Subject: Six-axis arc welding robot, 300 a year

Hello,

We build welding cells for small steel fabricators. Their parts change daily, and nobody has time to teach each seam. We need a floor-mounted six-axis arc welding robot arm with its wire feeder, torch and a laser sensor that finds the joint before welding. Control cabinet and welding source are ours.

It must carry 6 kg at the tool flange, torch and sensor included, centred up to 150 mm below the flange and 150 mm to its side. We need 1,450 mm reach from the waist axis to the wrist centre, waist travel of at least 150 degrees each way, 140 deg/s on the three main joints, 250 deg/s at the wrist, and ±0.1 mm repeatability. It should weigh under 200 kg, since customers move it by pallet truck.

Our floor plates take four M16 anchors on a 300 mm square. The tool flange must be ISO 9409-1-40-4-M6. The cabinet supplies 220 V and has amplifiers for 5,350 W of motors in all. The torch is a water-cooled 500 A type with a 38 mm shank and Euro connector, for 0.8 to 1.6 mm wire. No welding current may reach the robot's bearings or electronics.

Expect spatter, smoke and grinding dust. Running into an end of travel at full speed must not cost a gearbox. Changing the encoder battery must not lose the robot's position.

We plan 300 a year at a works cost of 11,000 euros, without cabinet and source. The maker is an ordinary machine builder with machining, gear cutting, sheet metal, welding and paint. Foundries, a forge, plastics moulders, an extruder and heat treaters are within a day's drive.

Regards,
Cell engineering

**Design reasoning**

**What the seam asks of the arm**

1. The worst steady load comes with the lower arm level and the rest reaching forward. I estimate 20 kg for the lower arm, 29 kg for the elbow, 10 kg for the feeder, 14 kg for the forearm and 3 kg for the wrist. With every lever at its longest, the elbow holds 29 × 0.1 + 10 × 0.37 + 14 × 0.52 + 3 × 0.72 + 6 × 0.97 = 22 kg m, or 215 N m. The shoulder adds 20 × 0.3 + 62 × 0.6 = 43 kg m to that, which makes about 640 N m.

2. At the wrist, the load's centre lies √(237² + 150²) = 280 mm from the bend axis. That is 6 × 9.81 × 0.28 = 16.5 N m on roll and bend. Twist sees 6 × 9.81 × 0.15 = 8.8 N m.

**Where the heavy things sit**

3. The links are 165 mm from waist to shoulder, 600 mm for the lower arm, and 671 mm forward with 139 mm offset for the forearm. Reach is 165 + 600 + √(671² + 139²) = 1,450 mm. A 650 mm forearm would fall 20 mm short, and the longer one costs the elbow at most 23 × 0.021 × 9.81 = 5 N m.

4. The elbow motor sits at the elbow. A parallel link could move the 7.6 kg motor and reducer down to the turret, but it saves only 7.6 × 0.6 × 9.81 = 45 N m of the shoulder's 640. It also adds rods and bearings and restricts the elbow.

5. The feeder rides above the elbow. On the base it would relieve the shoulder of up to 10 × 0.97 × 9.81 = 95 N m, but thin wire would have to be pushed through a longer, moving liner. The shoulder drive can afford the 95 N m.

6. The bend and twist motors lie in the forearm and drive by belt. A 98 mm long motor outside the cheek on the bend axis would stand 47 + 98 = 145 mm from the middle. With belts the forearm stays within 77 mm.

**Six drives against six loads**

7. Waist, shoulder and elbow have cycloidal reducers. A planetary box with 3 arcmin of backlash would let the wrist move 1.3 mm at full reach.

| Joint | Motor, ratio | Needs, N m | Rated / peak, N m | Speed, deg/s |
|---|---|---|---|---|
| Waist | 2 kW, 101 | acceleration only | 770 / 1,960 | 160 |
| Shoulder | 2 kW, 101 | 640 | 770 / 1,960 | 160 |
| Elbow | 750 W, 126 | 215 | 240 / 612 | 160 |
| Roll | 200 W, 50 after 5:3 spur gears | 17.5 with the wrist | 33 / 73 | 300 |
| Bend | 200 W, 80 | 17.5 with the wrist | 24 / 51 | 300 |
| Twist | 200 W, 50 | 8.8 | 11 / 23 | 500 |

The shoulder motor turns at 160 / 6 × 101 = 2,690 rpm, under its 3,000 limit. The smaller motors reach at most about 4,200 of their 5,000. Waist and shoulder share one motor and one reducer size, and the last three motors are alike. This serves the cost aim. All six joint motors have brakes.

8. The main bearings in the cycloidal units carry the large links. Crossed roller bearings carry roll, bend and twist, and a 6906 steadies the far side of the wrist.

**Iron below, aluminium above**

9. Base, turret and lower arm are ductile iron. Elbow housing, forearm and wrist are A356-T6, because each kilogram at the wrist centre costs the shoulder 1.29 × 9.81 = 13 N m.

10. All links are sand cast. A die at an assumed 50,000 euros would add 167 euros to each of the first 300 arms, for one piece only. Welded boxes would need many fitted plates for the same bearing seats and cable ways.

**Hitting the end without breaking a gearbox**

11. The three main joints meet soft steel pins with polyurethane sleeves one degree past their range. The waist pin has a 20 mm neck, which folds at 20³ / 6 × 355 = 473 N m. The turret's lug presses 48 mm above the neck's root, so that is 9.9 kN, or 1.9 kN m at 189 mm from the axis. Bending hardens the steel to an estimated 680 N m, and the lever may shrink to 41 mm: 16.6 kN, or 3.1 kN m. The reducer's momentary limit is about 3.9 kN m. The pin is lost and the reducer should survive.

**Cables through turning joints**

12. The waist harness rolls in two cable chains of 75 mm bend radius inside the base drum and the turret's rim. They set the height of the turret's ribs that carry the upper clamps: 14 + 2 × (19 + 75) = 202 mm above the floor. A 10 mm cable 4 mm outside the chain's middle bends at 79 mm, or 7.9 diameters.

13. The wrist's five leads pass through the hollow roll drive. They twist 170 degrees over about 0.6 m, or 283 degrees a metre. I specify torsion cable for 360.

**Keeping 500 A out of the robot**

14. A 19 mm laminate spacer separates bracket and flange, with separate screws on each side. The sensor has its own laminate plate, sleeved screws and ceramic dowels, or its lead would bypass the spacer. In the feeder, the live wire drive stands on a 6 mm laminate plate and the case on 14 mm laminate rails.

**Finding the joint, feeding the wire**

15. Camera and laser sit 76 mm apart and lean in 9 degrees each. Their axes meet 38 / tan 9° = 240 mm below the case, within 4 mm of the wire tip's height. The protective glasses change from outside.

16. The feed roll has two grooves and is turned over to cover 0.8 to 1.6 mm wire. The spring's 72 N becomes 72 × 86 / 31 = 200 N between the rolls.

17. Battery and its fuse board sit on a hatch that opens with the power on. The 220 V motor leads run behind it, so a fixed steel shelf 4 mm below the opening keeps hands off them. It is screwed to the earthed base, and its only gap is a 10 mm slot for the battery's lead. The stop circuit must hold the drives off while the encoders stay supplied.

**Making**

- Links and covers: sand cast with mostly 1.2 degrees of draft and 2.5 mm of stock on machined seats. Cores form the cable ways.
- Shafts, holders and stop pins: turned. Spur gears are hobbed and case hardened.
- Gear plate, torch bracket and holder, sensor and drive plate: milled 6061-T6.
- Boxes, lead shelf, feeder and stand: laser-cut steel, bent and welded where needed.
- Insulators: phenolic laminate, turned or sawn.
- Bought: motors, reducers, bearings, seals, belts, mitre gears, torch, optics, connectors, cables and their sleeves.

**Assembly and service**

1. Fit the connector box, its lead shelf, lower harness clamps and waist stop to the base.
2. Bolt the turret with its waist reducer to the base from below, then fit the waist motor.
3. Fit the shoulder drive and lower arm, then the elbow with its drives.
4. Add the forearm, and draw the wrist leads through at mid-roll, untwisted.
5. Build the wrist on the bench and slide it into the fork. Then fit shafts, motors, belts and covers.
6. Clamp the harness, grease, close the covers, and set zero with gauge pins.
7. Mount feeder, spacer, bracket, torch and sensor.

Grease ports and drains are reached through plugs, some under covers. Each wrist motor slides on slots to tension its belt.

**Check against the brief**

- 6 kg load: steady holding is met by every drive but the elbow, where it isn't shown. Its 215 of 240 N m rests on estimated masses and leaves out the torch's hose pack, so the sum must be redone with both weighed. Full-speed cycles and the spacer's laminate threads are to be tested.
- Reach 1,450 mm: met at the wrist centre. The flange reaches 1,537 mm.
- Waist travel: met, 170 degrees each way against 150.
- Speeds: met, 160 deg/s against 140 on the main joints and at least 300 against 250 at the wrist.
- Repeatability: to be tested.
- Mass: to be weighed. The 169 kg is an estimate from arms of this class. Links and feeder at 76 kg and the two lower drives at 42 kg leave about 80 kg under the 200 kg limit for base, turret and the rest, whose volumes must be summed before release.
- Anchors: met, four 18 mm holes on a 300 mm square. Tool flange: met in bolt circle (40 mm), threads (four M6), recess (25 mm) and pin (6 mm) diameters; its depths are to be checked against the standard.
- Supply: met, 2 × 2,000 + 750 + 3 × 200 = 5,350 W at 220 V.
- Torch and wire sizes: met, with a 38 mm holder bore, a Euro socket and grooves for 0.8 to 1.6 mm.
- Insulation: to be tested on the finished arm.
- Spatter and dust: to be tested. The sensor's lead outside the wrist and the harness loops at shoulder and elbow are exposed, so they wear spatter-proof sleeves, which stiffen them a little. The model lists the sleeves with their cables and doesn't draw them. The motor leads above the turret cover and the shock sensor's lead at the feeder stand also lie open, and still need sleeves.
- End-of-travel crash: missed at the elbow, otherwise to be tested. The shoulder has little margin, an estimated 3.7 kN m against its reducer's 3.9, and the elbow has none, at about 1.26 against 1.23. Before release the elbow needs its own pin, with a thinner neck that still stops the arm. It folds further, which has to be worked out. The wrist joints have only the controller's limits. Will you accept that, or must they get stops too?
- Battery change: to be tested.
- 11,000 euros: not costed; the parts list has yet to be priced. Sand casting, shared drives and catalogue transmission parts serve it.

Other weak spots: the innermost waist cable bends to an estimated 6 diameters at the loop's ends, so it is a high-flex type. Its maker must confirm that radius for moving use, or the loop's ends need a wider bend. The wrist reducers' sizes need checking against the supplier's drawings. The thick stop-pin boss in the elbow casting needs inspection on the first pour. The model doesn't yet have the elbow's own thinner-necked pin.

design.py (build123d, millimetres) builds the pieces and their assembly, and ends with product, the parts list, where each made piece names the folder of its shop programs. Its other words: bodies: what moves as one, the first standing still; joins: how the copies of a body hold; joints: a tree, each at 0 in the pose drawn; holds_by: the pair that keeps a setting, or hand, or load; stops: copies that meet at the end of a range; couples: gears, screws, belts and cables; followers: pushed along until they touch; springs: their two ends; cables: drawn only; order: each copy with the way it comes from, and how far; show: about six seconds of the product at work; stands: false if it is held, hung or bolted down; mounted: what a wall, door or bench holds; yearly: how many are made in a year; spec: the ratings, loads, sizes and flows of such a product; drives: what moves each axis; tools: tool points with their payload; unit: two parts of one bought reducer or screw; tolerances: datums, sizes and fits that matter, by piece. Part 1 of 6:

FILE: design.py
import math
from bisect import bisect
from collections import namedtuple
from functools import cache
from itertools import accumulate

from build123d import *


# ---------------------------------------------------------------- axes and pose
SHOULDER_X, SHOULDER_Z = -165, 450
ARM_LENGTH, ELBOW_OFFSET, FOREARM_LENGTH, FLANGE_Z = 600, 139, 671, -87
ARM_LEAN, FOREARM_DIP, FOREARM_ROLL, WRIST_BEND = 14.5, 22, 13, 55
FEEDER_AT, FEEDER_TILT = (-89, 12, 264), 5

# Each link's pieces are drawn in the link's own frame: x back, y away from the shoulder motor, z up.
FLOOR = Location()
ARM = Pos(SHOULDER_X, 0, SHOULDER_Z) * Rot(0, -ARM_LEAN, 0)
ELBOW = ARM * Pos(0, 0, ARM_LENGTH) * Rot(0, ARM_LEAN - FOREARM_DIP, 0)
FORK = ELBOW * Pos(-FOREARM_LENGTH, 0, ELBOW_OFFSET) * Rot(FOREARM_ROLL, 0, 0)
WRIST = FORK * Rot(0, 90 - WRIST_BEND, 0)
FEEDER = ELBOW * Pos(*FEEDER_AT) * Rot(0, FEEDER_TILT, 0)

# ---------------------------------------------------------------- shop standards
DRAFT, STOCK, LEAD_IN, SLIP = 1.2, 2.5, 0.6, 0.04  # casting draft, machining stock, chamfer of a seat, play of a pilot
SHAFT_GRIP, SMALL_GRIP, SEAT_GRIP = 0.01, 0.002, 0.005  # of a bearing on an m5 shaft, on a j5 shaft, and in a tight seat
SQUEEZE = 0.2  # share by which an O-ring is pressed
PITCH = {2.5: 0.45, 3: 0.5, 4: 0.7, 5: 0.8, 6: 1, 8: 1.25, 10: 1.5, 12: 1, 16: 1.5, 20: 1.5, 30: 1.5}  # fine from M12 on, for sockets
CLEARANCE = {2.5: 2.9, 3: 3.4, 4: 4.5, 5: 5.5, 6: 6.6, 8: 9, 10: 11}
CAP_HEAD = {2.5: (4.5, 2), 3: (5.5, 2.5), 4: (7, 3), 5: (8.5, 4), 6: (10, 5), 8: (13, 6), 10: (16, 8)}  # across, key
COUNTERBORE = {3: 6, 4: 8, 5: 10, 6: 11, 8: 15, 10: 18}
CLINCH = {3: (4.2, 6.3, 1.5), 4: (5.4, 7.9, 2)}  # self-clinching nuts: hole, body, height
AXES = {"X": Vector(1, 0, 0), "Y": Vector(0, 1, 0), "Z": Vector(0, 0, 1)}
PLANES = {"X": Plane.YZ, "Y": Plane.XZ, "Z": Plane.XY}
CUT, KEEP = Mode.SUBTRACT, Mode.INTERSECT

# A side is "+X" to "-Z": the way from which a tool comes. Places across an axis are (y, z), (x, z) or (x, y).
Round = namedtuple("Round", "d u v", defaults=(0, 0))
Seat = namedtuple("Seat", "name side shape floor top cored mouth", defaults=(0, None))  # machined face or bore; mouth: height of its lead-in
Bore = namedtuple("Bore", "at way d depth thread through counterbore sink ream", defaults=(0, False, None, 0, False))
Screws = namedtuple("Screws", "name frame standard m length grip side head spots")  # head: height of the face under the heads


def way(side):
    return AXES[side[1]] * (1 if side[0] == "+" else -1)


def spot(axis, u, v, height):
    return Vector(*{"X": (height, u, v), "Y": (u, height, v), "Z": (u, v, height)}[axis])


def facing(side, u=0, v=0, height=0):
    """A place whose z points to that side."""
    return Location(Plane(spot(side[1], u, v, height), x_dir=PLANES[side[1]].x_dir, z_dir=way(side)))


def polar(radius, angle, u=0, v=0):
    return u + radius * math.cos(math.radians(angle)), v + radius * math.sin(math.radians(angle))


def circle_of(count, d, first=0, u=0, v=0):
    return [polar(d / 2, first + 360 * k / count, u, v) for k in range(count)]


def grid(us, vs):
    return [(u, v) for u in us for v in vs]


def box(u0, u1, v0, v1, r=0):
    return [(u0, v0, r), (u1, v0, r), (u1, v1, r), (u0, v1, r)]


def mirrored(half):
    """An outline from its half on the +u side."""
    return half + [(-c[0], *c[1:]) for c in half[::-1] if c[0]]


def sketch(shape):
    """A face, a Round, or an outline of corners (u, v, radius)."""
    if isinstance(shape, Face):
        return shape
    with BuildSketch(mode=Mode.PRIVATE) as face:
        if isinstance(shape, Round):
            with Locations((shape.u, shape.v)):
                Circle(shape.d / 2)
        else:
            turn = sum(a[0] * b[1] - a[1] * b[0] for a, b in zip(shape, shape[1:] + shape[:1]))
            Polygon(*[c[:2] for c in (shape if turn > 0 else shape[::-1])], align=None)
            for u, v, radius in (c for c in shape if len(c) > 2 and c[2]):
                fillet(face.vertices().sort_by_distance((u, v, 0))[0], radius)
    return face.sketch.face()


def laid(axis, shape, height):
    return sketch(shape).moved(Pos(AXES[axis] * height) * Location(PLANES[axis]))


def pad(axis, shape, start, end, mode=Mode.ADD):
    """A straight extrusion between two heights."""
    return extrude(laid(axis, shape, start), end - start, dir=AXES[axis], mode=mode)


def drafted(axis, shape, parting, *ends, draft=DRAFT, mode=Mode.ADD):
    """An extrusion that narrows from the parting to each end."""
    for end in ends:
        solid = extrude(sketch(shape), abs(end - parting), taper=draft, mode=Mode.PRIVATE)
        if solid.center().Z * PLANES[axis].z_dir.dot(AXES[axis]) * (end - parting) < 0:
            solid = solid.mirror(Plane.XY)
        add(solid.moved(Pos(AXES[axis] * parting) * Location(PLANES[axis])), mode=mode)


def turned(profile, place=FLOOR, mode=Mode.ADD):
    """A profile of (radius, z) revolved about the place's z."""
    revolve(laid("Y", profile, 0).moved(place), Axis(Plane(place).origin, Plane(place).z_dir), mode=mode)


def blend(part, radius, *places):
    """Rounds the edge that lies next to each place."""
    fillet([part.edges().sort_by_distance(place)[0] for place in places], radius)


def steps(*rings, bore=0):
    """The profile of a stack of (diameter, from z, to z)."""
    outside = list(dict.fromkeys((d / 2, z) for d, *ends in rings for z in ends))
    return [(bore / 2, outside[0][1]), *outside, (bore / 2, outside[-1][1])]


def machined(seats):
    for seat in seats:
        pad(seat.side[1], seat.shape, seat.floor, seat.top, CUT)
        if seat.mouth is not None:
            r = seat.shape.d / 2
            turned([(0, -LEAD_IN), (r, -LEAD_IN), (r + LEAD_IN, 0), (0, 0)], facing(seat.side, seat.shape.u, seat.shape.v, seat.mouth), CUT)


def tap_drill(m):
    return round(m - PITCH[m] + 0.001, 1)


def drilled(bores):
    """Clearance, reamed and tapped holes; threads stand at their major diameter."""
    tools = []
    for b in bores:
        r, core = b.d / 2, (tap_drill(b.d) if b.thread else b.d) / 2
        mouth = [(0, -b.counterbore[1]), (b.counterbore[0] / 2, -b.counterbore[1]), (b.counterbore[0] / 2, 0), (r, 0)] if b.counterbore else [(0, 0), (b.sink / 2, 0), (r, b.sink / 2 - r)] if b.sink else [(0, 0), (r, 0)]
        end = [(r, b.depth), (0, b.depth)] if b.through else [*([(r, b.thread), (core, b.thread)] if b.thread else []), (core, b.depth), (0, b.depth + 0.6 * core)]
        tools.append(Solid.revolve(laid("Y", mouth + end, 0), 360, Axis.Z).moved(Location(Plane(b.at, z_dir=b.way))))
    add(tools, mode=CUT)


def holes(side, spots, height, d, depth, **kind):
    return [Bore(spot(side[1], u, v, height), -way(side), d, depth, **kind) for u, v in spots]


def sunk(bore, d, depth):
    """A plug's hole behind a wider drill that starts it."""
    return [Bore(bore.at - bore.way * depth, bore.way, d, depth), bore]


def under_head(s, depth):
    return s.head - depth * (1 if s.side[0] == "+" else -1)


def clearance(s, deep=0, start=0, depth=None):
    """The holes through which a set of screws passes."""
    head = {"counterbore": (COUNTERBORE[s.m], deep)} if deep else {"sink": round(2.24 * s.m + 0.1, 1)} if s.standard == "ISO10642" and not start else {}
    return holes(s.side, s.spots, under_head(s, start), CLEARANCE[s.m], depth or s.grip - start, through=True, **head)


def tapped(s, through=0):
    """The holes into which a set of screws goes."""
    thread = through or math.ceil(s.length - s.grip + 1.5 * PITCH[s.m])
    return holes(s.side, s.spots, under_head(s, s.grip), s.m, through or thread + math.ceil(2 * PITCH[s.m] + 0.5), thread=thread, through=bool(through))


def nut_holes(s, sheet, under=0):
    """The holes of the self-clinching nuts that a set of screws goes into; under: what else lies between."""
    return holes(s.side, s.spots, under_head(s, s.grip + under), CLINCH[s.m][0], sheet, through=True)


def folded(axis, path, thickness, radius, start, end):
    """Sheet along a path of outside corners; the metal lies left of the path, and radius is the inside one of each bend."""
    ways = [Vector(b[0] - a[0], b[1] - a[1]).normalized() for a, b in zip(path, path[1:])]
    outer, inner = [], []
    for corner, a, b in zip(path, ways[:1] + ways, ways + ways[-1:]):
        turn, shift = a.cross(b).Z, Vector(-a.Y - b.Y, a.X + b.X) * (thickness / (1 + a.dot(b)))
        outer.append((*corner, 0 if abs(turn) < 1e-6 else radius + thickness * (turn > 0)))
        inner.append((corner[0] + shift.X, corner[1] + shift.Y, 0 if abs(turn) < 1e-6 else radius + thickness * (turn < 0)))
    pad(axis, outer + inner[::-1], start, end)


def section(x, half_width, half_height, n):
    """A rounded section across x: n is 2 for an ellipse and 5 for nearly square. Both halves lean in from z = 0 by the draft."""
    lean, edges = min(math.tan(math.radians(DRAFT)) * half_height, 0.5 * half_width), []
    turns = [k * math.pi / 400 for k in range(401)]
    rise = [abs(math.sin(t)) ** (2 / n) if 0 < k < 400 else 0 for k, t in enumerate(turns)]
    for high in (half_height, -half_height):
        fine = [Vector(x, (half_width - lean * r) * math.copysign(abs(math.cos(t)) ** (2 / n), math.cos(t)), high * r) for t, r in zip(turns, rise)]
        run = [0, *accumulate((b - a).length for a, b in zip(fine, fine[1:]))]
        marks = [(bisect(run, s := run[-1] * k / 12) - 1, s) for k in range(1, 12)]
        points = [fine[0], *(fine[i] + (fine[i + 1] - fine[i]) * ((s - run[i]) / (run[i + 1] - run[i])) for i, s in marks), fine[-1]]
        ends = [Vector(0, -lean, sign * high).normalized() * (run[-1] / 12) for sign in (1, -1)]
        edges.append(Edge.make_spline(points, ends, parameters=list(range(13)), scale=False))
    return Wire(edges)


def flowing(rows, count=30):
    """A smooth solid through rows of (x, half width, half height, n), lofted at even steps."""
    spans = [math.hypot(b[0] - a[0], max(abs(b[1] - a[1]), abs(b[2] - a[2]))) for a, b in zip(rows, rows[1:])]
    rates = [[(v - u) / h for u, v in zip(a, b)] for a, b, h in zip(rows, rows[1:], spans)]
    slopes = [rates[0], *([2 * p * q / (p + q) if p * q > 0 else 0 for p, q in zip(a, b)] for a, b in zip(rates, rates[1:])), rates[-1]]
    sections = []
    for i in range(count):
        s, k = i * sum(spans) / (count - 1), 0
        while k < len(spans) - 1 and s > spans[k]:
            s, k = s - spans[k], k + 1
        t, h = s / spans[k], spans[k]
        sections.append(section(*((1 + 2 * t) * (1 - t) ** 2 * a + t * (1 - t) ** 2 * h * p + t * t * (3 - 2 * t) * b + t * t * (t - 1) * h * q for a, b, p, q in zip(rows[k], rows[k + 1], slopes[k], slopes[k + 1]))))
    return Solid.make_loft(sections)


# ================================================================ bought units, to catalogue sizes; their insides are plain rings
CAP, BUTTON, SUNK = "ISO4762", "ISO7380", "ISO10642"


def hex_socket(key, top, depth):
    with BuildSketch(Plane.XY.offset(top), mode=Mode.PRIVATE) as socket:
        RegularPolygon(key / 2, 6, major_radius=False)
    extrude(socket.sketch.moved(Pos(0, 0, top - socket.sketch.center().Z)), -depth, dir=AXES["Z"], mode=CUT)


@cache
def make_screw(standard, m, length):
    across, key = CAP_HEAD[m]
    shank = [(0, -length), (0.4 * m, -length), (m / 2, 0.1 * m - length)]
    head, top, key = {CAP: ([(m / 2, 0), (across / 2, 0), (across / 2, 0.9 * m), (across / 2 - 0.1 * m, m), (0, m)], m, key),
                      BUTTON: ([(m / 2, 0), (0.95 * m, 0), (0.95 * m, 0.1 * m), (0.75 * m, 0.38 * m), (0.42 * m, 0.55 * m), (0, 0.55 * m)], 0.55 * m, 0.63 * m),
                      SUNK: ([(m / 2, -0.62 * m), (1.12 * m, 0), (0, 0)], 0, 0.63 * m),
                      "ISO4026": ([(m / 2, 0), (0, 0)], 0, m / 2)}[standard]
    with BuildPart() as screw:
        turned(shank + head)
        hex_socket(key, top, 0.4 * m)
    return screw.part


def fitted(s):
    return [s.frame * facing(s.side, u, v, s.head) * make_screw(s.standard, s.m, s.length) for u, v in s.spots]


@cache
def make_turned(*rings, bore=0):
    """A bought piece that is a stack of (diameter, from z, to z)."""
    with BuildPart() as piece:
        turned(steps(*rings, bore=bore))
    return piece.part


def clinched(frame, bores, m):
    """A self-clinching nut behind each of these holes."""
    hole, body, height = CLINCH[m]
    return [frame * Location(Plane(b.at + b.way * b.depth, z_dir=b.way)) * make_turned((hole, -0.9, 0), (body, 0, height), bore=m) for b in bores]


@cache
def make_o_ring(bore, cord):
    with BuildPart() as ring:
        Torus((bore + cord) / 2, cord / 2)
    return ring.part


B6800, B6801, B6900, B6000, B6806, B6906 = (10, 19, 5), (12, 21, 5), (10, 22, 6), (10, 26, 8), (30, 42, 7), (30, 47, 9)  # bore, outside, width


def race(size):
    return round(size[0] + 0.32 * (size[1] - size[0]), 1)


def make_inner_ring(size):
    return make_turned((race(size), 0, size[2]), bore=size[0])


def make_outer_ring(size):
    return make_turned((size[1], 0, size[2]), bore=race(size) + 0.1)


WRIST_SEAL, BARREL_SEAL, NECK_SEAL, TUBE_SEAL = (10, 17, 4), (30, 47, 5), (35, 47, 7), (28, 38, 5)  # shaft, seat, width


@cache
def make_lip_seal(size):
    """Radial shaft seal: its back on z = 0, its open side toward the grease."""
    lip, outside, width = size[0] / 2 - 0.12, size[1] / 2 + 0.15, size[2]
    with BuildPart() as seal:
        turned([(lip + 0.9, 0), (outside, 0), (outside, width), (outside - 1, width), (outside - 1, 1), (lip + 1.6, 1), (lip + 0.8, 0.8 * width), (lip, 0.8 * width)])
    return seal.part


# ---------------------------------------------------------------- AC servo motors: flange face on z = 0, shaft toward +z, plugs toward +x
Servo = namedtuple("Servo", "frame flange notch corner body cap_d cap spigot spigot_h bolts m shaft shaft_length key cord")
SERVO_130 = Servo(130, 14, 43, 170, 198, 84, 40, 110, 5, 145, 8, 22, 55, 8, 2)
SERVO_80 = Servo(80, 9, 25, 104, 116, 50, 24, 70, 3, 90, 6, 19, 35, 6, 1.5)
SERVO_60 = Servo(60, 8, 20, 80, 79, 46, 18, 50, 3, 70, 4, 14, 20, 0, 1.5)  # ordered with the short shaft that fits under the fork covers
SHAFT_FLAT, MOTOR_FLAT = 3.5, 6.5  # from the axis to the flat of an 8 and of a 14 mm shaft
POWER_PLUG_Z, ENCODER_PLUG_Z = -116, -218  # on the 130 frame


def servo_rooms(s):
    """Bore of the stator, room of the brake and room of the encoder, each (diameter, from z, to z)."""
    return (0.56 * s.frame, -0.66 * s.body, -0.14 * s.body), (0.74 * s.frame, -0.94 * s.body, -0.72 * s.body), (s.cap_d - 12, 4 - s.body - s.cap, -s.body)


@cache
def make_servo_stator(s):
    half, end = s.frame / 2, -s.body - s.cap
    with BuildPart() as case:
        pad("Z", box(-half, half, -half, half), -s.flange, 0)
        pad("Z", box(-half, half, -s.notch, s.notch, 3), -s.body, -s.flange)
        pad("Z", box(-s.notch, s.notch, -half, half, 3), -s.body, -s.flange)
        pad("Z", Round(s.corner), -s.body, 0, KEEP)
        turned(steps((s.cap_d - 6 * (s is SERVO_130), end, -s.body), (s.spigot - SLIP, -s.body, s.spigot_h)))
        if s is SERVO_130:
            with BuildPart(mode=Mode.PRIVATE) as rib:
                pad("Y", [(36, -s.body), (48, -s.body), (s.cap_d / 2, end), (36, end)], -2.2, 2.2)
            with PolarLocations(0, 28):
                add(rib.part)
            pad("X", box(-17, 17, ENCODER_PLUG_Z - 16, -s.body + 2, 3), 30, 58)
            pad("X", Round(28, 0, ENCODER_PLUG_Z), 58, 80)
            pad("X", box(-19, 19, POWER_PLUG_Z - 19, POWER_PLUG_Z + 19, 4), half, half + 10)
            pad("X", Round(32, 0, POWER_PLUG_Z), half + 10, half + 44)
        else:
            pad("X", box(-10, 10, -0.62 * s.body, -0.62 * s.body + 14, 2), half, half + 9)
            pad("X", box(-8, 8, end + 2, end + 15, 2), s.cap_d / 2 - 4, half + 6)
        for d, start, stop in (*servo_rooms(s), (s.shaft + 0.08, end + 4, s.spigot_h)):
            pad("Z", Round(d), start, stop, CUT)
        drilled(holes("-Z", circle_of(4, s.bolts, 45), -s.flange, CLEARANCE[s.m], s.flange, through=True))
    return case.part


@cache
def make_servo_rotor(s):
    magnets, brake, _ = servo_rooms(s)
    with BuildPart() as rotor:
        turned(steps((s.shaft, 7 - s.body - s.cap, magnets[1] + 0.1), (magnets[0] - 1, magnets[1] + 0.1, magnets[2] - 0.1), (s.shaft, magnets[2] - 0.1, s.shaft_length)))
        if s.key:
            pad("Z", box(0, s.shaft / 2 + 2.5, -s.key / 2, s.key / 2), 14, s.shaft_length - 3)
            drilled(holes("+Z", [(0, 0)], s.shaft_length, 6, 20, thread=17))
        else:
            pad("Z", box(MOTOR_FLAT, s.shaft, -4, 4), s.spigot_h + 0.5, s.shaft_length, CUT)
    return rotor.part


def make_servo_brake(s):
    return make_turned(servo_rooms(s)[1], bore=s.shaft + 1)


def make_servo_encoder(s):
    d, start, stop = servo_rooms(s)[2]
    return make_turned((d - 4, start + 3, stop), bore=s.shaft + 1)


def motor_seal_seat(name, s, side, u, v, face, height):
    """The recess round a motor's register for the O-ring that keeps the grease in; side: where the motor's body lies."""
    out = 1 if side[0] == "+" else -1
    floor = face - out * (1 - SQUEEZE) * s.cord
    return Seat(name, side, Round(s.spigot + 2.8 * s.cord, u, v), floor, floor + out * height, s.spigot)


def motor_screws(name, frame, s, side, u, v, face, length):
    """side: where the motor's body lies."""
    return Screws(name, frame, CAP, s.m, length, s.flange, side, face + s.flange * (1 if side[0] == "+" else -1), circle_of(4, s.bolts, 45, u, v))


# ---------------------------------------------------------------- cycloidal (RV) reducers: z from the motor's flange toward the output
Rv = namedtuple("Rv", "servo spigot outside back flange front nose output hub bolts count m output_bolts output_count output_m cord drain")
RV_80 = Rv(SERVO_130, 160, 190, 55, 77, 97, 123, 130, 132, 175, 16, 8, 100, 12, 10, 3, (30, 45))
RV_25 = Rv(SERVO_80, 113, 133, 40, 56, 72, 95, 102, 94, 123, 16, 5, 68, 10, 8, 2, (26, 90))
RV_PILOT = 4  # depth of the output's register
# New grease goes in on the motor's side and pushes the old through discs, cranks and main bearings to a drain in the output's face, which an O-ring seals to the link.
# Its place is a radius and an angle on the link; the way to it is drawn as one bore
DRAIN_D, DRAIN_RING = 6, (9, 1.5)
DRAIN_RECESS = (DRAIN_RING[0] + 2 * DRAIN_RING[1] + 0.2, (1 - SQUEEZE) * DRAIN_RING[1])


def rv_seal_bore(r):
    return round(r.spigot - 2 * (1 - SQUEEZE) * r.cord)


@cache
def make_rv_case(r):
    groove = (r.back + r.flange) / 2
    with BuildPart() as case:
        turned(steps((r.spigot - SLIP, r.back, groove - 0.7 * r.cord), (rv_seal_bore(r), groove - 0.7 * r.cord, groove + 0.7 * r.cord), (r.spigot - SLIP, groove + 0.7 * r.cord, r.flange),
                     (r.outside, r.flange, r.front), (r.spigot, r.front, r.nose), bore=r.hub + 0.06))
        pad("Z", Round(r.hub + 10.1), r.back + 10, r.nose - 10, CUT)
        drilled(holes("+Z", circle_of(r.count, r.bolts, 180 / r.count), r.front, CLEARANCE[r.m], r.front - r.flange, through=True))
    return case.part


def rv_output_holes(r):
    return holes("+Z", circle_of(r.output_count, r.output_bolts), r.output, r.output_m, 2.4 * r.output_m, thread=2.1 * r.output_m)


def rv_drain(r):
    return polar(r.drain[0], -r.drain[1])


@cache
def make_rv_carrier(r):
    with BuildPart() as carrier:
        turned(steps((r.hub - SLIP, r.back + 1, r.back + 10.05), (r.hub + 10, r.back + 10.05, r.nose - 10.05), (r.hub - SLIP, r.nose - 10.05, r.output), bore=r.servo.shaft + 16))
        pad("Z", Round(r.servo.shaft + 16.5), r.output - 30, r.output - 12)
        pad("Z", Round(r.servo.shaft + 0.2), r.output - 30, r.output - 12, CUT)
        drilled(rv_output_holes(r) + holes("+Z", [rv_drain(r)], r.output - DRAIN_RECESS[1], DRAIN_D, r.output - r.back, through=True, counterbore=DRAIN_RECESS))
    return carrier.part


def make_rv_end_cap(r):
    """Closes the carrier's bore; the link's face backs it."""
    # A steel cup in a rubber coat 1 thick, which the bore squeezes by 15%; drawn solid
    return make_turned((r.servo.shaft + 16.3, r.output - 7, r.output))


@cache
def make_rv_input_gear(r):
    s = r.servo
    with BuildPart() as gear:
        turned(steps((s.shaft + 14, 12, s.shaft_length + 8), (s.shaft, s.shaft_length + 8, r.output - 14), bore=6.6))
        pad("Z", Round(s.shaft + 0.02), 12, s.shaft_length, CUT)
        pad("Z", box(0, s.shaft / 2 + 2.8, -s.key / 2 - 0.01, s.key / 2 + 0.01), 12, s.shaft_length, CUT)
        pad("Z", Round(11), s.shaft_length + 16, r.output, CUT)
    return gear.part


def rv_case_screws(name, frame, r, side, u, v, motor_face, length):
    """side: where the output lies."""
    return Screws(name, frame, CAP, r.m, length, r.front - r.flange, side, motor_face + r.front * (1 if side[0] == "+" else -1), circle_of(r.count, r.bolts, 180 / r.count, u, v))


def rv_output_screws(name, frame, r, side, u, v, motor_face, grip, length):
    return Screws(name, frame, CAP, r.output_m, length, grip, side, motor_face + (r.output + grip) * (1 if side[0] == "+" else -1), circle_of(r.output_count, r.output_bolts, 0, u, v))


# ---------------------------------------------------------------- strain wave reducers with crossed roller bearings
# Roll unit, size 20 with a hollow shaft: z forward from the seam of the forearm.
ROLL_FLANGE, ROLL_CASE_BOLTS, ROLL_HUB, ROLL_HUB_BOLTS, ROLL_OUTPUT, ROLL_BORE = (100, -22, -8), 88, 64, 48, 5, 21
ROLL_TAIL = (30, -60)
ROLL_HUB_HOLES = holes("+Z", circle_of(8, ROLL_HUB_BOLTS, 22.5), ROLL_OUTPUT, 5, 15, thread=12)


@cache
def make_roll_case():
    with BuildPart() as case:
        turned(steps((70, -44, ROLL_FLANGE[1]), (ROLL_FLANGE[0] - SLIP, *ROLL_FLANGE[1:]), (76, ROLL_FLANGE[2], -1)))
        turned(steps((30.1, -44, -40), (60, -40, -20), (68, -20, -6), (ROLL_HUB + 0.06, -6, -1)), mode=CUT)
        drilled(holes("+Z", circle_of(8, ROLL_CASE_BOLTS, 22.5), ROLL_FLANGE[2], CLEARANCE[5], 14, through=True))
    return case.part


@cache
def make_roll_output():
    with BuildPart() as output:
        turned(steps((59.8, -38, -19.95), (67.9, -19.95, -6.05), (ROLL_HUB - SLIP, -6.05, ROLL_OUTPUT), bore=ROLL_BORE))
        turned(steps((54, -38, -24), (30.1, -24, -14)), mode=CUT)
        drilled(ROLL_HUB_HOLES)
    return output.part


@cache
def make_roll_generator():
    with BuildPart() as generator:
        turned(steps((ROLL_TAIL[0], ROLL_TAIL[1], -39.9), (53.8, -39.9, -24.1), (30, -24.1, -14.2), bore=ROLL_BORE))
        pad("Z", box(ROLL_TAIL[0] / 2 - 1, 20, -10, 10), ROLL_TAIL[1], -46, CUT)
    return generator.part


# An end screw draws each wave generator of the wrist against a shoulder or a sleeve on its shaft; the driver reaches it through the middle of the output.
END_SCREW, END_WASHER, DRIVER_WAY = (4, 10), (10, 1), 12  # thread and length; diameter and thickness
GENERATOR_ROOM = 0.5  # running room at each face of these wave generators


@cache
def make_washer_screw(thread, washer):
    """Socket screw with a captive washer, which stands on z = 0."""
    with BuildPart() as screw:
        add(make_screw(CAP, *thread).moved(Pos(0, 0, washer[1])))
        pad("Z", Round(washer[0]), 0, washer[1])
    return screw.part


def d_bore(start, end):
    """An 8 mm bore with a flat."""
    with BuildPart(mode=Mode.PRIVATE) as bore:
        pad("Z", Round(8.02), start, end)
        pad("Z", box(SHAFT_FLAT + 0.02, 6, -4, 4), start, end, CUT)
    add(bore.part, mode=CUT)


# Bend unit, size 20, flat: z along the bend axis from the middle of the fork.
BEND_D, BEND_BACK, BEND_FACE, BEND_BOLTS, BEND_HUB, BEND_OUTPUT, BEND_HUB_BOLTS, HOLDER_SPIGOT = 70, 16, 39.5, 64, 45, 13, 34, 30
BEND_RACE, BEND_FLEXSPLINE = (56, 18, 23), (50.8, 23, 31)
BEND_GENERATOR = BEND_FLEXSPLINE[1] + GENERATOR_ROOM, BEND_FLEXSPLINE[2] - GENERATOR_ROOM
BEND_CASE_SPOTS, BEND_HUB_SPOTS, BEND_DOWELS = circle_of(12, BEND_BOLTS, 15), circle_of(8, BEND_HUB_BOLTS, -22.5), circle_of(2, BEND_HUB_BOLTS)
BEND_CASE_HOLES = holes("+Z", BEND_CASE_SPOTS, BEND_FACE, 3, 12, thread=10)
BEND_HUB_HOLES = holes("-Z", BEND_HUB_SPOTS, BEND_OUTPUT, 6, BEND_RACE[2] - BEND_OUTPUT, thread=BEND_RACE[2] - BEND_OUTPUT, through=True)
SMALL_DOWEL, DOWEL_LENGTH = 4, 12  # each dowel stands half in either piece
DOWEL_POSITION = 0.018  # zone in which each hole of a pair of dowels lies
DIAMOND_GRIP, DIAMOND_HEAD, DIAMOND_LAND, DIAMOND_FLANK, DIAMOND_LEAD = 0.016, 3.98, 1, 30, 0.5  # diamond pin: grip of its p6 shank, size across its lands, their width, angle of its flanks, lead-in
FLEXSPLINE_WALL = 0.5


def dowel_holes(side, spots, face, d):
    return holes(side, spots, face, d, DOWEL_LENGTH / 2 + 1, ream=True)


@cache
def make_diamond_pin():
    """Locating pin: its round shank lies under z = 0, and its head touches the hole only with two lands, toward +y and -y."""
    head, shank, half, slope = DIAMOND_HEAD / 2, (SMALL_DOWEL + DIAMOND_GRIP) / 2, DOWEL_LENGTH / 2, math.tan(math.radians(DIAMOND_FLANK))
    tip = math.sqrt(head ** 2 - (DIAMOND_LAND / 2) ** 2) + DIAMOND_LAND / 2 / slope
    with BuildPart() as pin:
        turned([(0, 0), (head, 0), (head, half - 2 * DIAMOND_LEAD), (head - DIAMOND_LEAD, half), (0, half)])
        pad("Z", mirrored([(0, -tip), (tip * slope, 0), (0, tip)]), 0, half, KEEP)
        turned([(0, -half), (shank - DIAMOND_LEAD, -half), (shank, DIAMOND_LEAD - half), (shank, 0), (0, 0)])
    return pin.part


def running(ring):
    """What turns in a ring of (diameter, from z, to z)."""
    return ring[0] - 0.1, ring[1] + 0.05, ring[2] - 0.05


def wave_generator(flexspline, span):
    with BuildPart() as generator:
        pad("Z", Round(flexspline[0] - 2 * FLEXSPLINE_WALL - 0.2), *span)
        d_bore(*span)
    return generator.part


@cache
def make_bend_case():
    with BuildPart() as case:
        pad("Z", Round(BEND_D), BEND_BACK, BEND_FACE)
        turned(steps((BEND_HUB + 0.06, BEND_BACK, BEND_RACE[1]), BEND_RACE, BEND_FLEXSPLINE, (HOLDER_SPIGOT, BEND_FLEXSPLINE[2], BEND_FACE)), mode=CUT)
        drilled(BEND_CASE_HOLES)
    return case.part


@cache
def make_bend_output():
    ring, cup = running(BEND_RACE), running(BEND_FLEXSPLINE)
    with BuildPart() as output:
        turned(steps((BEND_HUB - SLIP, BEND_OUTPUT, ring[1]), ring, (cup[0], ring[2], cup[2]), bore=DRIVER_WAY))
        pad("Z", Round(cup[0] - 2 * FLEXSPLINE_WALL), *BEND_FLEXSPLINE[1:], CUT)
        drilled(BEND_HUB_HOLES + dowel_holes("-Z", BEND_DOWELS, BEND_OUTPUT, SMALL_DOWEL + 0.01))
    return output.part


def make_bend_generator():
    return wave_generator(BEND_FLEXSPLINE, BEND_GENERATOR)


# Twist unit, size 17, flat: z along the twist axis from the wrist's centre.
NOSE_Z, TWIST_SPIGOT, TWIST_TOP, TWIST_END, TWIST_BOLTS, TWIST_HUB, TWIST_OUTPUT, TWIST_HUB_BOLTS, TWIST_PILOT = -58, 48, -52.5, -78, 56, 44, -79, 33, 16
TWIST_D = 62
TWIST_SCREWS = Screws("Twist reducer screw", WRIST, CAP, 3, 25, 17, "-Z", NOSE_Z - 17, circle_of(10, TWIST_BOLTS))
TWIST_HUB_HOLES = holes("-Z", circle_of(8, TWIST_HUB_BOLTS, 22.5), TWIST_OUTPUT, 3, 9, thread=7)
TWIST_RACE, TWIST_FLEXSPLINE, TWIST_PILOT_END = (48, TWIST_SCREWS.head, -66), (43.2, -66, NOSE_Z), TWIST_OUTPUT - 3
TWIST_GENERATOR = TWIST_FLEXSPLINE[1] + GENERATOR_ROOM, TWIST_FLEXSPLINE[2] - GENERATOR_ROOM
TWIST_PLUG_HOLE = holes("-Z", [(0, 0)], TWIST_PILOT_END, DRIVER_WAY, TWIST_RACE[2] - TWIST_PILOT_END, thread=10, through=True)


@cache
def make_twist_case():
    with BuildPart() as case:
        turned(steps((TWIST_BOLTS - 6.5, TWIST_END, TWIST_SCREWS.head), (TWIST_D, TWIST_SCREWS.head, NOSE_Z), (TWIST_SPIGOT - SLIP, NOSE_Z, TWIST_TOP)))
        turned(steps((TWIST_HUB + 0.06, TWIST_END, TWIST_RACE[1]), TWIST_RACE, TWIST_FLEXSPLINE, (23, NOSE_Z, TWIST_TOP)), mode=CUT)
        drilled(clearance(TWIST_SCREWS))
    return case.part


@cache
def make_twist_output():
    ring, cup = running(TWIST_RACE), running(TWIST_FLEXSPLINE)
    with BuildPart() as output:
        turned(steps((TWIST_PILOT - SLIP, TWIST_PILOT_END, TWIST_OUTPUT), (TWIST_HUB - SLIP, TWIST_OUTPUT, ring[1]), ring, (cup[0], ring[2], cup[2])))
        pad("Z", Round(cup[0] - 2 * FLEXSPLINE_WALL), *TWIST_FLEXSPLINE[1:], CUT)
        drilled(TWIST_HUB_HOLES + TWIST_PLUG_HOLE)
    return output.part


def make_twist_generator():
    return wave_generator(TWIST_FLEXSPLINE, TWIST_GENERATOR)


def make_twist_plug():
    with BuildPart() as stopper:
        pad("Z", Round(DRIVER_WAY), -8, 0)
        hex_socket(6, 0, 4)
    return stopper.part


# ---------------------------------------------------------------- gear teeth
def involute_tooth(module, teeth, backlash):
    """One tooth as (radius, angle from its middle), root to tip."""
    pitch, alpha = module * teeth / 2, math.radians(20)
    base, root = pitch * math.cos(alpha), pitch - 1.25 * module
    roll = lambda r: math.tan(a := math.acos(min(base / r, 1))) - a
    radii = [max(base, root) + (pitch + module - max(base, root)) * k / 4 for k in range(5)]
    return [(r, (math.pi * module / 2 - backlash) / (2 * pitch) + roll(pitch) - roll(r)) for r in [root] * (root < base) + radii]


def gear_face(module, teeth, backlash):
    flank = involute_tooth(module, teeth, backlash)
    with BuildSketch(mode=Mode.PRIVATE) as face:
        with BuildLine():
            for k in range(teeth):
                rising, falling, following = ([polar(r, 360 * n / teeth + side * math.degrees(a)) for r, a in flank] for n, side in ((k, -1), (k, 1), (k + 1, -1)))
                Spline(*rising)
                Line(rising[-1], falling[-1])
                Spline(*falling[::-1])
                Line(falling[0], following[0])
        make_face()
    return face.sketch.face()


# Stock mitre gear, module 1: the apex of its cone at the origin, the hub toward +z.
MITRE_TEETH, MITRE_BACK, MITRE_SCREW_Z = 20, 21, 16.5
MITRE_HOLE = holes("+X", [(0, MITRE_SCREW_Z)], 8, 4, 5, thread=5, through=True)


@cache
def make_mitre_gear():
    cone, toe = MITRE_TEETH / 2 * math.sqrt(2), 0.68
    flank = [(r * math.cos(a) - cone, r * math.sin(a)) for r, a in involute_tooth(1, 2 * cone, 0.12)]
    flank = [(-1.7, flank[0][1])] + flank[1:]
    heel = [Vector((cone + h) / math.sqrt(2), w, (cone - h) / math.sqrt(2)) for h, w in flank + [(h, -w) for h, w in flank[::-1]]]
    tooth = Solid.make_loft([Wire.make_polygon([p * f for p in heel]) for f in (toe, 1)], ruled=True)
    root = ((cone - 1.25) / math.sqrt(2), (cone + 1.25) / math.sqrt(2))
    with BuildPart() as gear:
        turned([(4, 0.66 * root[1] + 0.5), (0.66 * root[0] - 0.5, 0.66 * root[1] + 0.5), (0.66 * root[0], 0.66 * root[1]), (1.02 * root[0], 1.02 * root[1]), (8, 12.4), (8, MITRE_BACK), (4, MITRE_BACK)])
        with PolarLocations(0, MITRE_TEETH):
            add(tooth)
        drilled(MITRE_HOLE)
    return gear.part


# ---------------------------------------------------------------- toothed belts, HTD 5M
BELT_PITCH, BELT_WIDTH, PULLEY_TEETH = 5, 6, 18
PULLEY_D = round(PULLEY_TEETH * BELT_PITCH / math.pi - 1.14, 1)


@cache
def make_belt(span):
    """The belt's back and cord, without its teeth"""
    with BuildPart() as belt:
        with BuildSketch():
            with Locations((span / 2, 0)):
                SlotCenterToCenter(span, PULLEY_D + 3.4)
                SlotCenterToCenter(span, PULLEY_D + 0.04, mode=CUT)
        extrude(amount=BELT_WIDTH)
    return belt.part


# ================================================================ hard stops and zero marks
# Waist, shoulder and elbow each meet a deformable stopper one degree past both ends of their range. A thick buffer on the pin's tip takes a slow hit.
Pin = namedtuple("Pin", "d seat free boss yield_neck tip tip_length")
LIGHT_PIN, HEAVY_PIN = Pin(22, 40, 55, 42, yield_neck=20, tip=14, tip_length=20), Pin(32, 50, 60, 56, yield_neck=25, tip=20, tip_length=30)
PIN_CONE = 30  # from shank to neck, and from neck to tip
Stop = namedtuple("Stop", "side u v face pin buffer")  # buffer: diameter of the sleeve on the pin's tip
# A pair of 3 H7 holes for gauge pins lies across each joint. They stand in line with the lower arm upright, the forearm square to it and the wrist straight.
MARK_D, MARK_DEPTH = 3, 6


def pin_profile(pin, chamfer=1):
    r, neck, tip = (pin.d - SLIP) / 2, pin.yield_neck / 2, pin.tip / 2
    step, slope = pin.free - pin.tip_length, math.tan(math.radians(PIN_CONE))
    return [(0, -pin.seat), (r - chamfer, -pin.seat), (r, chamfer - pin.seat), (r, (neck - r) / slope), (neck, 0), (neck, step - (neck - tip) / slope),
            (tip, step), (tip, pin.free - chamfer), (tip - chamfer, pin.free), (0, pin.free)]


@cache
def stop_pin(pin):
    with BuildPart() as piece:
        turned(pin_profile(pin))
    return piece.part


def make_stop_pin():
    return stop_pin(LIGHT_PIN)


def make_heavy_stop_pin():
    return stop_pin(HEAVY_PIN)


def make_buffer(s):
    return make_turned((s.buffer, s.pin.free - s.pin.tip_length, s.pin.free), bore=s.pin.tip - 0.6)


def stop_seat(s):
    return Seat("boss of the stop", s.side, Round(s.pin.boss + 4, s.u, s.v), s.face, s.face + 5)


def stop_hole(s):
    return holes(s.side, [(s.u, s.v)], s.face, s.pin.d, s.pin.seat, ream=True)


def stop_bore(s):
    return Seat("seat of the stop pin", s.side, Round(s.pin.d, s.u, s.v), s.face - s.pin.seat, s.face, 0, s.face)


def zero_mark(side, u, v, height):
    return holes(side, [(u, v)], height, MARK_D, MARK_DEPTH, ream=True)


# ================================================================ harness
Lead = namedtuple("Lead", "socket d u v")  # u outward and v up, from the middle of its grommets
MOTOR_LEADS = [Lead(0, 10, -3, -4), Lead(1, 6, -9, 5), Lead(0, 10, 9, -4), Lead(1, 6, 3, 5)]  # power and encoder of waist and shoulder
TRUNKS = [Lead(0, 10, 7, -4), Lead(1, 10, -7, -4), Lead(0, 8, 0, 4)]  # power of elbow and roll, signals of all that lies beyond the shoulder, and power of the wrist
TRUNK_LANES = (10, -10, 0)  # from the turret on they lie side by side
HARNESS = {-1: MOTOR_LEADS, 1: TRUNKS}  # by the side on which they run round the waist
# Each bundle rolls round the waist in a self-supporting rotary cable chain, between a clamp on the drum's floor and a clamp on a rib under the turret's deck.
LOOP_R, LOOP_ANGLE, LOOP_APEX, CHAIN_D, CHAIN_BEND_R = 122, 42, 171, 34, 75
LOOP_AXIS, LOOP_GRIP, LOOP_HALF, LOOP_BOLTS = 19, 33, 8, (-17, 17)  # of a clamp: height of the bundle and of the screw heads, half its length
LOOP_SPOTS = [polar(LOOP_R + u, side * LOOP_ANGLE) for side in HARNESS for u in LOOP_BOLTS]


def lead_holes(side, sense, start, end):
    for lead in HARNESS[side]:
        pad("Z", Round(lead.d, sense * side * lead.u, lead.v), start, end, CUT)

@cache
def make_loop_clamp(side):
    """Split plastic clamp that grips each lead of a bundle and carries the end of its chain; the leads run along y."""
    with BuildPart() as clamp:
        pad("Z", box(-20.5, 20.5, -LOOP_HALF, LOOP_HALF, 3), 0, LOOP_GRIP)
        for lead in HARNESS[side]:
            pad("Y", Round(lead.d, lead.u, LOOP_AXIS + lead.v), -LOOP_HALF, LOOP_HALF, CUT)
        drilled(holes("+Z", grid(LOOP_BOLTS, (0,)), LOOP_GRIP, CLEARANCE[4], LOOP_GRIP, through=True))
    return clamp.part


# ================================================================ base
FOOT, FOOT_TOP, FOOT_RELIEF, ANCHOR_PITCH = 346, 26, 3, 300
DRUM_D, DRUM_TOP, DRUM_WALL, DRUM_FLOOR = 324, 166, 11, 14
DUCT_END, DUCT_WIDTH, DUCT_TOP, DUCT_WALL = 217, 200, 120, 9
WAIST_STOP, STOP_RIB_Z = Stop("+Z", 189, 0, 130, LIGHT_PIN, 30), 76  # met at 171 degrees; its boss reaches down into the duct
WAIST_BOSS = box(140, WAIST_STOP.u + LIGHT_PIN.boss / 2, -LIGHT_PIN.boss / 2, LIGHT_PIN.boss / 2, 19)
WAIST_FACE = 232  # flange of the waist motor
WAIST = facing("-Z", 0, 0, WAIST_FACE) * Rot(0, 0, 90)
POST_TOP = WAIST_FACE - RV_80.output + RV_PILOT  # post that carries the waist reducer
WAIST_OUTPUT_SCREWS = rv_output_screws("Waist output screw", FLOOR, RV_80, "-Z", 0, 0, WAIST_FACE, 16, 35)
BOX_SHEET = 2
BOX_SCREWS = Screws("Connector box screw", FLOOR, CAP, 6, 10, BOX_SHEET, "+X", DUCT_END + BOX_SHEET, grid((-100, 100), (30, 108)))
EARTH_SCREW = Screws("Earth screw", FLOOR, CAP, 5, 12, BOX_SHEET + 1, "+X", DUCT_END + BOX_SHEET + 1, [(100, 70)])  # bonds box and base
LEAD_SHELF_Z = 78  # underside of the shelf between the hatch and the motor leads
LEAD_SHELF_SCREWS = Screws("Lead shelf screw", FLOOR, BUTTON, 4, 12, 2 * BOX_SHEET, "+X", DUCT_END + 2 * BOX_SHEET, grid((-98, 98), (91,)))
DRUM_PLUG = Bore(Vector(1 - DRUM_D / 2, 0, 86), AXES["X"], 8, DRUM_WALL + 1, DRUM_WALL + 1, True)  # for greasing the harness in its channel
ANCHORS = grid((-ANCHOR_PITCH / 2, ANCHOR_PITCH / 2), (-ANCHOR_PITCH / 2, ANCHOR_PITCH / 2))
DRAIN_HOLES = holes("-Z", circle_of(4, 236, -12) + circle_of(4, 236, 12), FOOT_RELIEF, 6.6, DRUM_FLOOR - FOOT_RELIEF, through=True)
FLOOR_CLAMP_SCREWS = Screws("Loop clamp screw", FLOOR, CAP, 4, 40, LOOP_GRIP, "+Z", DRUM_FLOOR + LOOP_GRIP, LOOP_SPOTS)
FLOOR_CLAMP_HOLES = tapped(FLOOR_CLAMP_SCREWS, DRUM_FLOOR - FOOT_RELIEF)
# The waist reducer drains through the post and a pipe to a plug on the drum's far side. The pipe crosses the channel between the harness's runs, where no loop comes
DRAIN_Z, PIPE_D, PIPE_THREAD, PIPE_LENGTH = 94, 13, (10, 10), 94  # thread: diameter and length
PIPE_HOLE = Bore(Vector(*polar(75, RV_80.drain[1]), DRAIN_Z), Vector(*polar(-1, RV_80.drain[1])), PIPE_THREAD[0], 46, PIPE_THREAD[1] + 3)
WAIST_DRAIN = [Bore(Vector(*polar(DRUM_D / 2 - 1, RV_80.drain[1]), DRAIN_Z), PIPE_HOLE.way, PIPE_D + 1, DRUM_WALL + 1, through=True), PIPE_HOLE,
               *holes("+Z", [polar(*RV_80.drain)], POST_TOP - RV_PILOT, DRAIN_D, POST_TOP - RV_PILOT - DRAIN_Z)]
DRUM_SEAT = Seat("top of the drum", "+Z", Round(DRUM_D), DRUM_TOP, DRUM_TOP + 5)  # it and the turret's rim are faced, and run 3 apart
BASE_SEATS = [
    *[Seat("foot pad", "-Z", box(x * 96, x * 196, y * 96, y * 196), 0, -6) for x, y in grid((-1, 1), (-1, 1))],
    Seat("seat of the screw heads", "-Z", Round(120), WAIST_OUTPUT_SCREWS.head, 70, 30),
    Seat("top of the post", "+Z", Round(180), POST_TOP, POST_TOP + 5, 30),
    Seat("register of the reducer", "+Z", Round(RV_80.hub), POST_TOP - RV_PILOT, POST_TOP, 30, POST_TOP),
    stop_seat(WAIST_STOP),
    Seat("flange of the duct", "+X", box(-150, 150, -30, 170), DUCT_END, DUCT_END + 5)]
BASE_HOLES = [*holes("+Z", ANCHORS, FOOT_TOP - 3, 18, FOOT_TOP - 3, through=True, counterbore=(32, 3)),
              *holes("+Z", grid((-124, 124), (-158, 158)), FOOT_TOP, 10, FOOT_TOP, thread=FOOT_TOP, through=True),  # for lifting eyes
              *holes("-Z", grid((-158,), (-124, 124)), 0, 12, 18, ream=True),  # dowels 12 H7
              *DRAIN_HOLES, *clearance(WAIST_OUTPUT_SCREWS), *stop_hole(WAIST_STOP), *tapped(BOX_SCREWS), *tapped(EARTH_SCREW), *tapped(LEAD_SHELF_SCREWS), DRUM_PLUG, *zero_mark("-X", 0, DRUM_TOP - 8, 2.5 - DRUM_D / 2),
              *FLOOR_CLAMP_HOLES, *WAIST_DRAIN]


def duct_section(grow, bottom):
    half = DUCT_WIDTH / 2 + grow
    return mirrored([(half - 0.5, bottom), (half, FOOT_TOP), (half - 2, DUCT_TOP + grow, 14 + grow / 2)])


@cache
def base_skin():
    with BuildPart() as skin:
        drafted("Z", box(-FOOT / 2, FOOT / 2, -FOOT / 2, FOOT / 2, 22), FOOT_TOP, FOOT_RELIEF)
        for x, y in grid((-1, 1), (-1, 1)):
            drafted("Z", box(x * 110, x * (FOOT / 2 - 1), y * 110, y * (FOOT / 2 - 1), 21), FOOT_RELIEF, -STOCK)
        turned([(0, FOOT_TOP), (DRUM_D / 2, FOOT_TOP), (DRUM_D / 2 - 3, DRUM_TOP + STOCK), (0, DRUM_TOP + STOCK)])
        blend(skin, 6, (-DRUM_D / 2, 0, FOOT_TOP))
        pad("X", duct_section(0, 12), 100, DUCT_END - 6)
        pad("X", duct_section(8, 12), DUCT_END - 18, DUCT_END + STOCK)
        drafted("Z", WAIST_BOSS, DUCT_TOP - 1, WAIST_STOP.face + STOCK, draft=2)
        blend(skin, 6, *((127, side * DUCT_WIDTH / 2, 70) for side in (-1, 1)))
    return skin.part


@cache
def base_room():
    """The channel round the post in which the harness rolls, and the duct to the connector box."""
    inner = DRUM_D / 2 - DRUM_WALL
    with BuildPart() as room:
        turned([(0, -30), (64, -30), (66, FOOT_TOP), (64, WAIST_OUTPUT_SCREWS.head - STOCK, 3), (16, WAIST_OUTPUT_SCREWS.head - STOCK), (16, POST_TOP + STOCK), (74, POST_TOP + STOCK, 3), (78, DRUM_FLOOR, 8), (inner, DRUM_FLOOR, 8), (inner - 3, DRUM_TOP + STOCK), (inner - 6, DRUM_TOP + 30), (0, DRUM_TOP + 30)])
        pad("X", box(-88, 88, FOOT_TOP - 4, DUCT_TOP - DUCT_WALL, 14), 100, DUCT_END + 45)
        pad("Z", box(inner + 1, WAIST_STOP.u + LIGHT_PIN.boss / 2, -LIGHT_PIN.boss / 2, LIGHT_PIN.boss / 2, 19), STOP_RIB_Z, DUCT_TOP - 1, CUT)
    return room.part


@cache
def make_base():
    with BuildPart() as base:
        add(base_skin())
        add(base_room(), mode=CUT)
        machined([*BASE_SEATS, DRUM_SEAT])
        drilled(BASE_HOLES)
    return base.part


def make_drain_pipe():
    """Lubrication extension: its male thread ends on z = 0, and its hexagon takes the plug."""
    with BuildPart() as pipe:
        turned(steps((PIPE_THREAD[0], -PIPE_THREAD[1], 2), (PIPE_D, 2, PIPE_LENGTH)))
        pad("Z", [polar(7.5, 60 * k) for k in range(6)], PIPE_LENGTH - 6, PIPE_LENGTH)
        turned(steps((DRAIN_D, -PIPE_THREAD[1], PIPE_LENGTH - 11), (8, PIPE_LENGTH - 11, PIPE_LENGTH)), mode=CUT)
    return pipe.part


# ---------------------------------------------------------------- connector box
BOX_HALF, BOX_BOTTOM, BOX_TOP, BOX_BACK, BOX_LIP = 142, 6, 163, 294, 18
LID_SCREWS = Screws("Box lid screw", FLOOR, BUTTON, 4, 8, BOX_SHEET, "+X", BOX_BACK + BOX_SHEET, grid((-110, 0, 110), (BOX_BOTTOM + 11, BOX_TOP - 11)))
BOARD_SIZE, BOARD_HOLES, BOARD_GAP = (80, 50), grid((-35, 35), (-20, 20)), 8
BOARD_INPUT, BOARD_OUTPUT = (-30, 9), (26, -1)  # middles of its two plugs
HATCH_Z, HATCH_FACE = 112, BOX_BACK + BOX_SHEET  # battery and board come out with the power on
HATCH_SCREWS = Screws("Hatch screw", FLOOR, BUTTON, 4, 8, BOX_SHEET, "+X", HATCH_FACE + BOX_SHEET, grid((-107, 107), (HATCH_Z - 16, HATCH_Z + 16)))
BOARD_AT, BATTERY_AT = (-55, HATCH_Z), (55, HATCH_Z)  # as (y, z)
BATTERY_SIZE, BATTERY_BOLTS = (51, 44, 15.5), 62
BOARD_SPOTS = [(BOARD_AT[0] + u, BOARD_AT[1] + v) for u, v in BOARD_HOLES]
BOARD = facing("-X", *BOARD_AT, HATCH_FACE - BOARD_GAP)
BOARD_SCREWS = Screws("Board screw", FLOOR, CAP, 3, 6, 1.6, "-X", HATCH_FACE - BOARD_GAP - 1.6, BOARD_SPOTS)
BATTERY_SCREWS = Screws("Battery screw", FLOOR, BUTTON, 4, 10, BOX_SHEET, "+X", HATCH_FACE + BOX_SHEET, circle_of(2, BATTERY_BOLTS, 0, *BATTERY_AT))
SOCKET_SPOTS = grid((-62, 62), (56,))  # motor power and encoders
SOCKET_CUT_OUT, SOCKET_BOLTS = (86, 35), (103, 32)
SOCKET_SCREWS = Screws("Socket screw", FLOOR, CAP, 4, 10, 4, "+X", BOX_BACK + BOX_SHEET + 4, [(y + u * SOCKET_BOLTS[0] / 2, z + v * SOCKET_BOLTS[1] / 2) for y, z in SOCKET_SPOTS for u, v in grid((-1, 1), (-1, 1))])
GRIP_Y, GRIP_Z, GRIP_WINDOW = 30, 50, (46, 36)  # the motors' plugs pass through these windows
BOX_FRONT_HOLES, BOX_HOOD_HOLES = (nut_holes(LID_SCREWS, BOX_SHEET)[k::2] for k in (0, 1))
BOX_LID_HOLES = nut_holes(SOCKET_SCREWS, BOX_SHEET) + nut_holes(HATCH_SCREWS, BOX_SHEET)
BOX_TOP_SCREW = Screws("Box top screw", FLOOR, BUTTON, 4, 6, 0, "+Z", BOX_TOP, [(BOX_BACK - 12, 0)])  # takes the site's bonding strap
BOX_TOP_HOLES = nut_holes(BOX_TOP_SCREW, BOX_SHEET)
HATCH_HOLES = holes("+X", BOARD_SPOTS, HATCH_FACE + BOX_SHEET, CLINCH[3][0], BOX_SHEET, through=True)


def grip_window(grow=0, u=0, v=0):
    return box(u - GRIP_WINDOW[0] / 2 - grow, u + GRIP_WINDOW[0] / 2 + grow, v - GRIP_WINDOW[1] / 2 - grow, v + GRIP_WINDOW[1] / 2 + grow, 8 + grow)


@cache
def make_box_hood():
    with BuildPart() as hood:
        folded("X", [(BOX_HALF, BOX_BOTTOM), (BOX_HALF, BOX_TOP), (-BOX_HALF, BOX_TOP), (-BOX_HALF, BOX_BOTTOM)], BOX_SHEET, 5, DUCT_END, BOX_BACK - 4)
        folded("Y", [(BOX_BACK, BOX_TOP - BOX_LIP), (BOX_BACK, BOX_TOP), (BOX_BACK - 20, BOX_TOP)], BOX_SHEET, 2, 8 - BOX_HALF, BOX_HALF - 8)
        for side in (-1, 1):
            pad("Y", box(BOX_BACK - 5, BOX_BACK, BOX_BOTTOM, BOX_TOP - 8), side * BOX_HALF, side * (BOX_HALF - BOX_SHEET))
        drilled(BOX_HOOD_HOLES + BOX_TOP_HOLES)
    return hood.part


@cache
def make_box_front():
    half, top = BOX_HALF - BOX_SHEET, BOX_TOP - BOX_SHEET
    with BuildPart() as front:
        folded("Y", [(DUCT_END, top), (DUCT_END, BOX_BOTTOM), (BOX_BACK, BOX_BOTTOM), (BOX_BACK, BOX_BOTTOM + BOX_LIP)], BOX_SHEET, 2, -half, half)
        pad("X", mirrored([(half, 0), (half, top, 5)]), DUCT_END, BOX_BACK, KEEP)
        for side in HARNESS:
            pad("X", grip_window(0, side * GRIP_Y, GRIP_Z), DUCT_END, DUCT_END + BOX_SHEET, CUT)
        drilled(clearance(BOX_SCREWS) + clearance(EARTH_SCREW, start=1) + clearance(LEAD_SHELF_SCREWS, start=BOX_SHEET) + BOX_FRONT_HOLES)
    return front.part


@cache
def make_lead_shelf():
    """Keeps hands that reach through the hatch off the motor leads; the battery's lead passes its slot."""
    with BuildPart() as shelf:
        folded("Y", [(DUCT_END + BOX_SHEET, 99), (DUCT_END + BOX_SHEET, LEAD_SHELF_Z), (BOX_BACK - 3, LEAD_SHELF_Z)], BOX_SHEET, 2, 3 - BOX_HALF, BOX_HALF - 3)
        pad("Z", box(246, BOX_BACK + 5, 21, 31, 4), LEAD_SHELF_Z, LEAD_SHELF_Z + BOX_SHEET, CUT)
        drilled(clearance(LEAD_SHELF_SCREWS, depth=BOX_SHEET))
    return shelf.part


def make_cable_grip(side):
    """Split grommet that grips the fixed end of the waist loop."""
    with BuildPart() as grip:
        pad("Z", grip_window(1.5), -4, 0)
        pad("Z", grip_window(0.2), 0, BOX_SHEET)
        pad("Z", grip_window(3), BOX_SHEET, 6)
        lead_holes(side, -1, -4, 6)
    return grip.part


@cache
def make_box_lid():
    with BuildPart() as lid:
        pad("X", box(-BOX_HALF, BOX_HALF, BOX_BOTTOM, BOX_TOP, 7), BOX_BACK, BOX_BACK + BOX_SHEET)
        for y, z in SOCKET_SPOTS:
            pad("X", box(y - SOCKET_CUT_OUT[0] / 2, y + SOCKET_CUT_OUT[0] / 2, z - SOCKET_CUT_OUT[1] / 2, z + SOCKET_CUT_OUT[1] / 2, 3), BOX_BACK, BOX_BACK + BOX_SHEET, CUT)
        pad("X", box(-98, 98, HATCH_Z - 28, HATCH_Z + 28, 3), BOX_BACK, HATCH_FACE, CUT)
        drilled(clearance(LID_SCREWS) + BOX_LID_HOLES)
    return lid.part


@cache
def make_service_hatch():
    with BuildPart() as hatch:
        pad("X", box(-114, 114, HATCH_Z - 33, HATCH_Z + 33, 4), HATCH_FACE, HATCH_FACE + BOX_SHEET)
        drilled(clearance(HATCH_SCREWS) + clearance(BATTERY_SCREWS) + HATCH_HOLES)
    return hatch.part


@cache
def make_socket():
    """Heavy-duty bulkhead socket, size 16B, with its keyed insert."""
    with BuildPart() as socket:
        pad("Z", box(-56.5, 56.5, -21.5, 21.5, 4), 0, 4)
        pad("Z", box(-46.5, 46.5, -21.5, 21.5, 4), 4, 27)
        pad("Z", box(-43, 43, -18, 18, 2), 12, 27, CUT)
        pad("Z", box(-40, 40, -14, 14, 2), -14, 22)
        pad("Z", box(-40, -35, -3, 3), 12, 22, CUT)
        drilled(holes("+Z", [(u * SOCKET_BOLTS[0] / 2, v * SOCKET_BOLTS[1] / 2) for u, v in grid((-1, 1), (-1, 1))], 4, CLEARANCE[4], 4, through=True))
    return socket.part


CLIP_FLOOR = 2
BATTERY_HOLES = holes("-Z", circle_of(2, BATTERY_BOLTS), 0, 4, 11, thread=9.5)


@cache
def make_battery_clip():
    half, top = BATTERY_SIZE[1] / 2, CLIP_FLOOR + BATTERY_SIZE[2]
    with BuildPart() as clip:
        pad("Z", box(-36, 36, -half - 1.5, half + 1.5, 3), 0, CLIP_FLOOR)
        for side in (-1, 1):
            pad("Z", box(side * (BATTERY_SIZE[0] / 2 + 0.2), side * 36, -8, 8, 2), CLIP_FLOOR, 14)
            pad("X", [(side * y, z) for y, z in ((half, CLIP_FLOOR), (half, top), (half - 0.8, top), (half + 0.4, top + 3), (half + 1.5, top + 3), (half + 1.5, CLIP_FLOOR))], -10, 10)
        drilled(BATTERY_HOLES)
    return clip.part


@cache
def make_battery():
    length, width, thick = BATTERY_SIZE
    with BuildPart() as pack:
        pad("X", box(-width / 2, width / 2, CLIP_FLOOR, CLIP_FLOOR + thick), -length / 2, length / 2)
    return pack.part


@cache
def make_battery_board():
    with BuildPart() as board:
        pad("Z", box(-BOARD_SIZE[0] / 2, BOARD_SIZE[0] / 2, -BOARD_SIZE[1] / 2, BOARD_SIZE[1] / 2), 0, 1.6)
        drilled(holes("+Z", BOARD_HOLES, 1.6, 3.2, 1.6, through=True))
    return board.part


# ================================================================ turret
RIM_D, RIM_BOTTOM, DECK, DECK_THICK = 326, 169, 229, 12
RING_D, RING_BORE, RING_NEAR = 199, 184, -55
SHOULDER_FACE = 1  # y of the shoulder motor's flange
SHOULDER = facing("+Y", SHOULDER_X, SHOULDER_Z, SHOULDER_FACE)
RING_FAR = SHOULDER_FACE + RV_80.flange
PEDESTAL = [(-186, 204, 6), (-203, 228), (-260, 425), (-170, 440), (-72, 420), (-72, 215), (-150, 204)]
PEDESTAL_WINDOW = box(-6, 52, 285, 386, 5)  # as (y, z)
PAD_Y, PAD_TOP, PAD_BOSSES = -139, 338, grid((-16, 18), (253, 309))
MOTOR_WAY = -69  # ring and hoop are held back to here, 4 from the waist motor as it is lifted out
HOOP, HOOP_D, HOOP_BEND = [(-170, 536), (-77, 580), (-77, 466)], 15, 19
COVER_TOP, COVER_FRONT, COVER_R, COVER_TAIL_R, COVER_TAIL_WIDTH, COVER_SKIRT, COVER_WALL = 260, 70, 157, 231, 146, 188, 4
CABLE_HOLE, RIB_END = (104, 146, 44, 14), DRUM_FLOOR + 2 * (LOOP_AXIS + CHAIN_BEND_R)  # through the deck: from x, to x, half width, corner; the ribs that carry the harness's clamps
RIB_CLAMP_SCREWS = FLOOR_CLAMP_SCREWS._replace(side="-Z", head=RIB_END - LOOP_GRIP)
WAIST_LUG, LASHING_LUG = 193, 170  # their reach from the axis: the lashing lug passes the stop's sleeve with 4 to spare
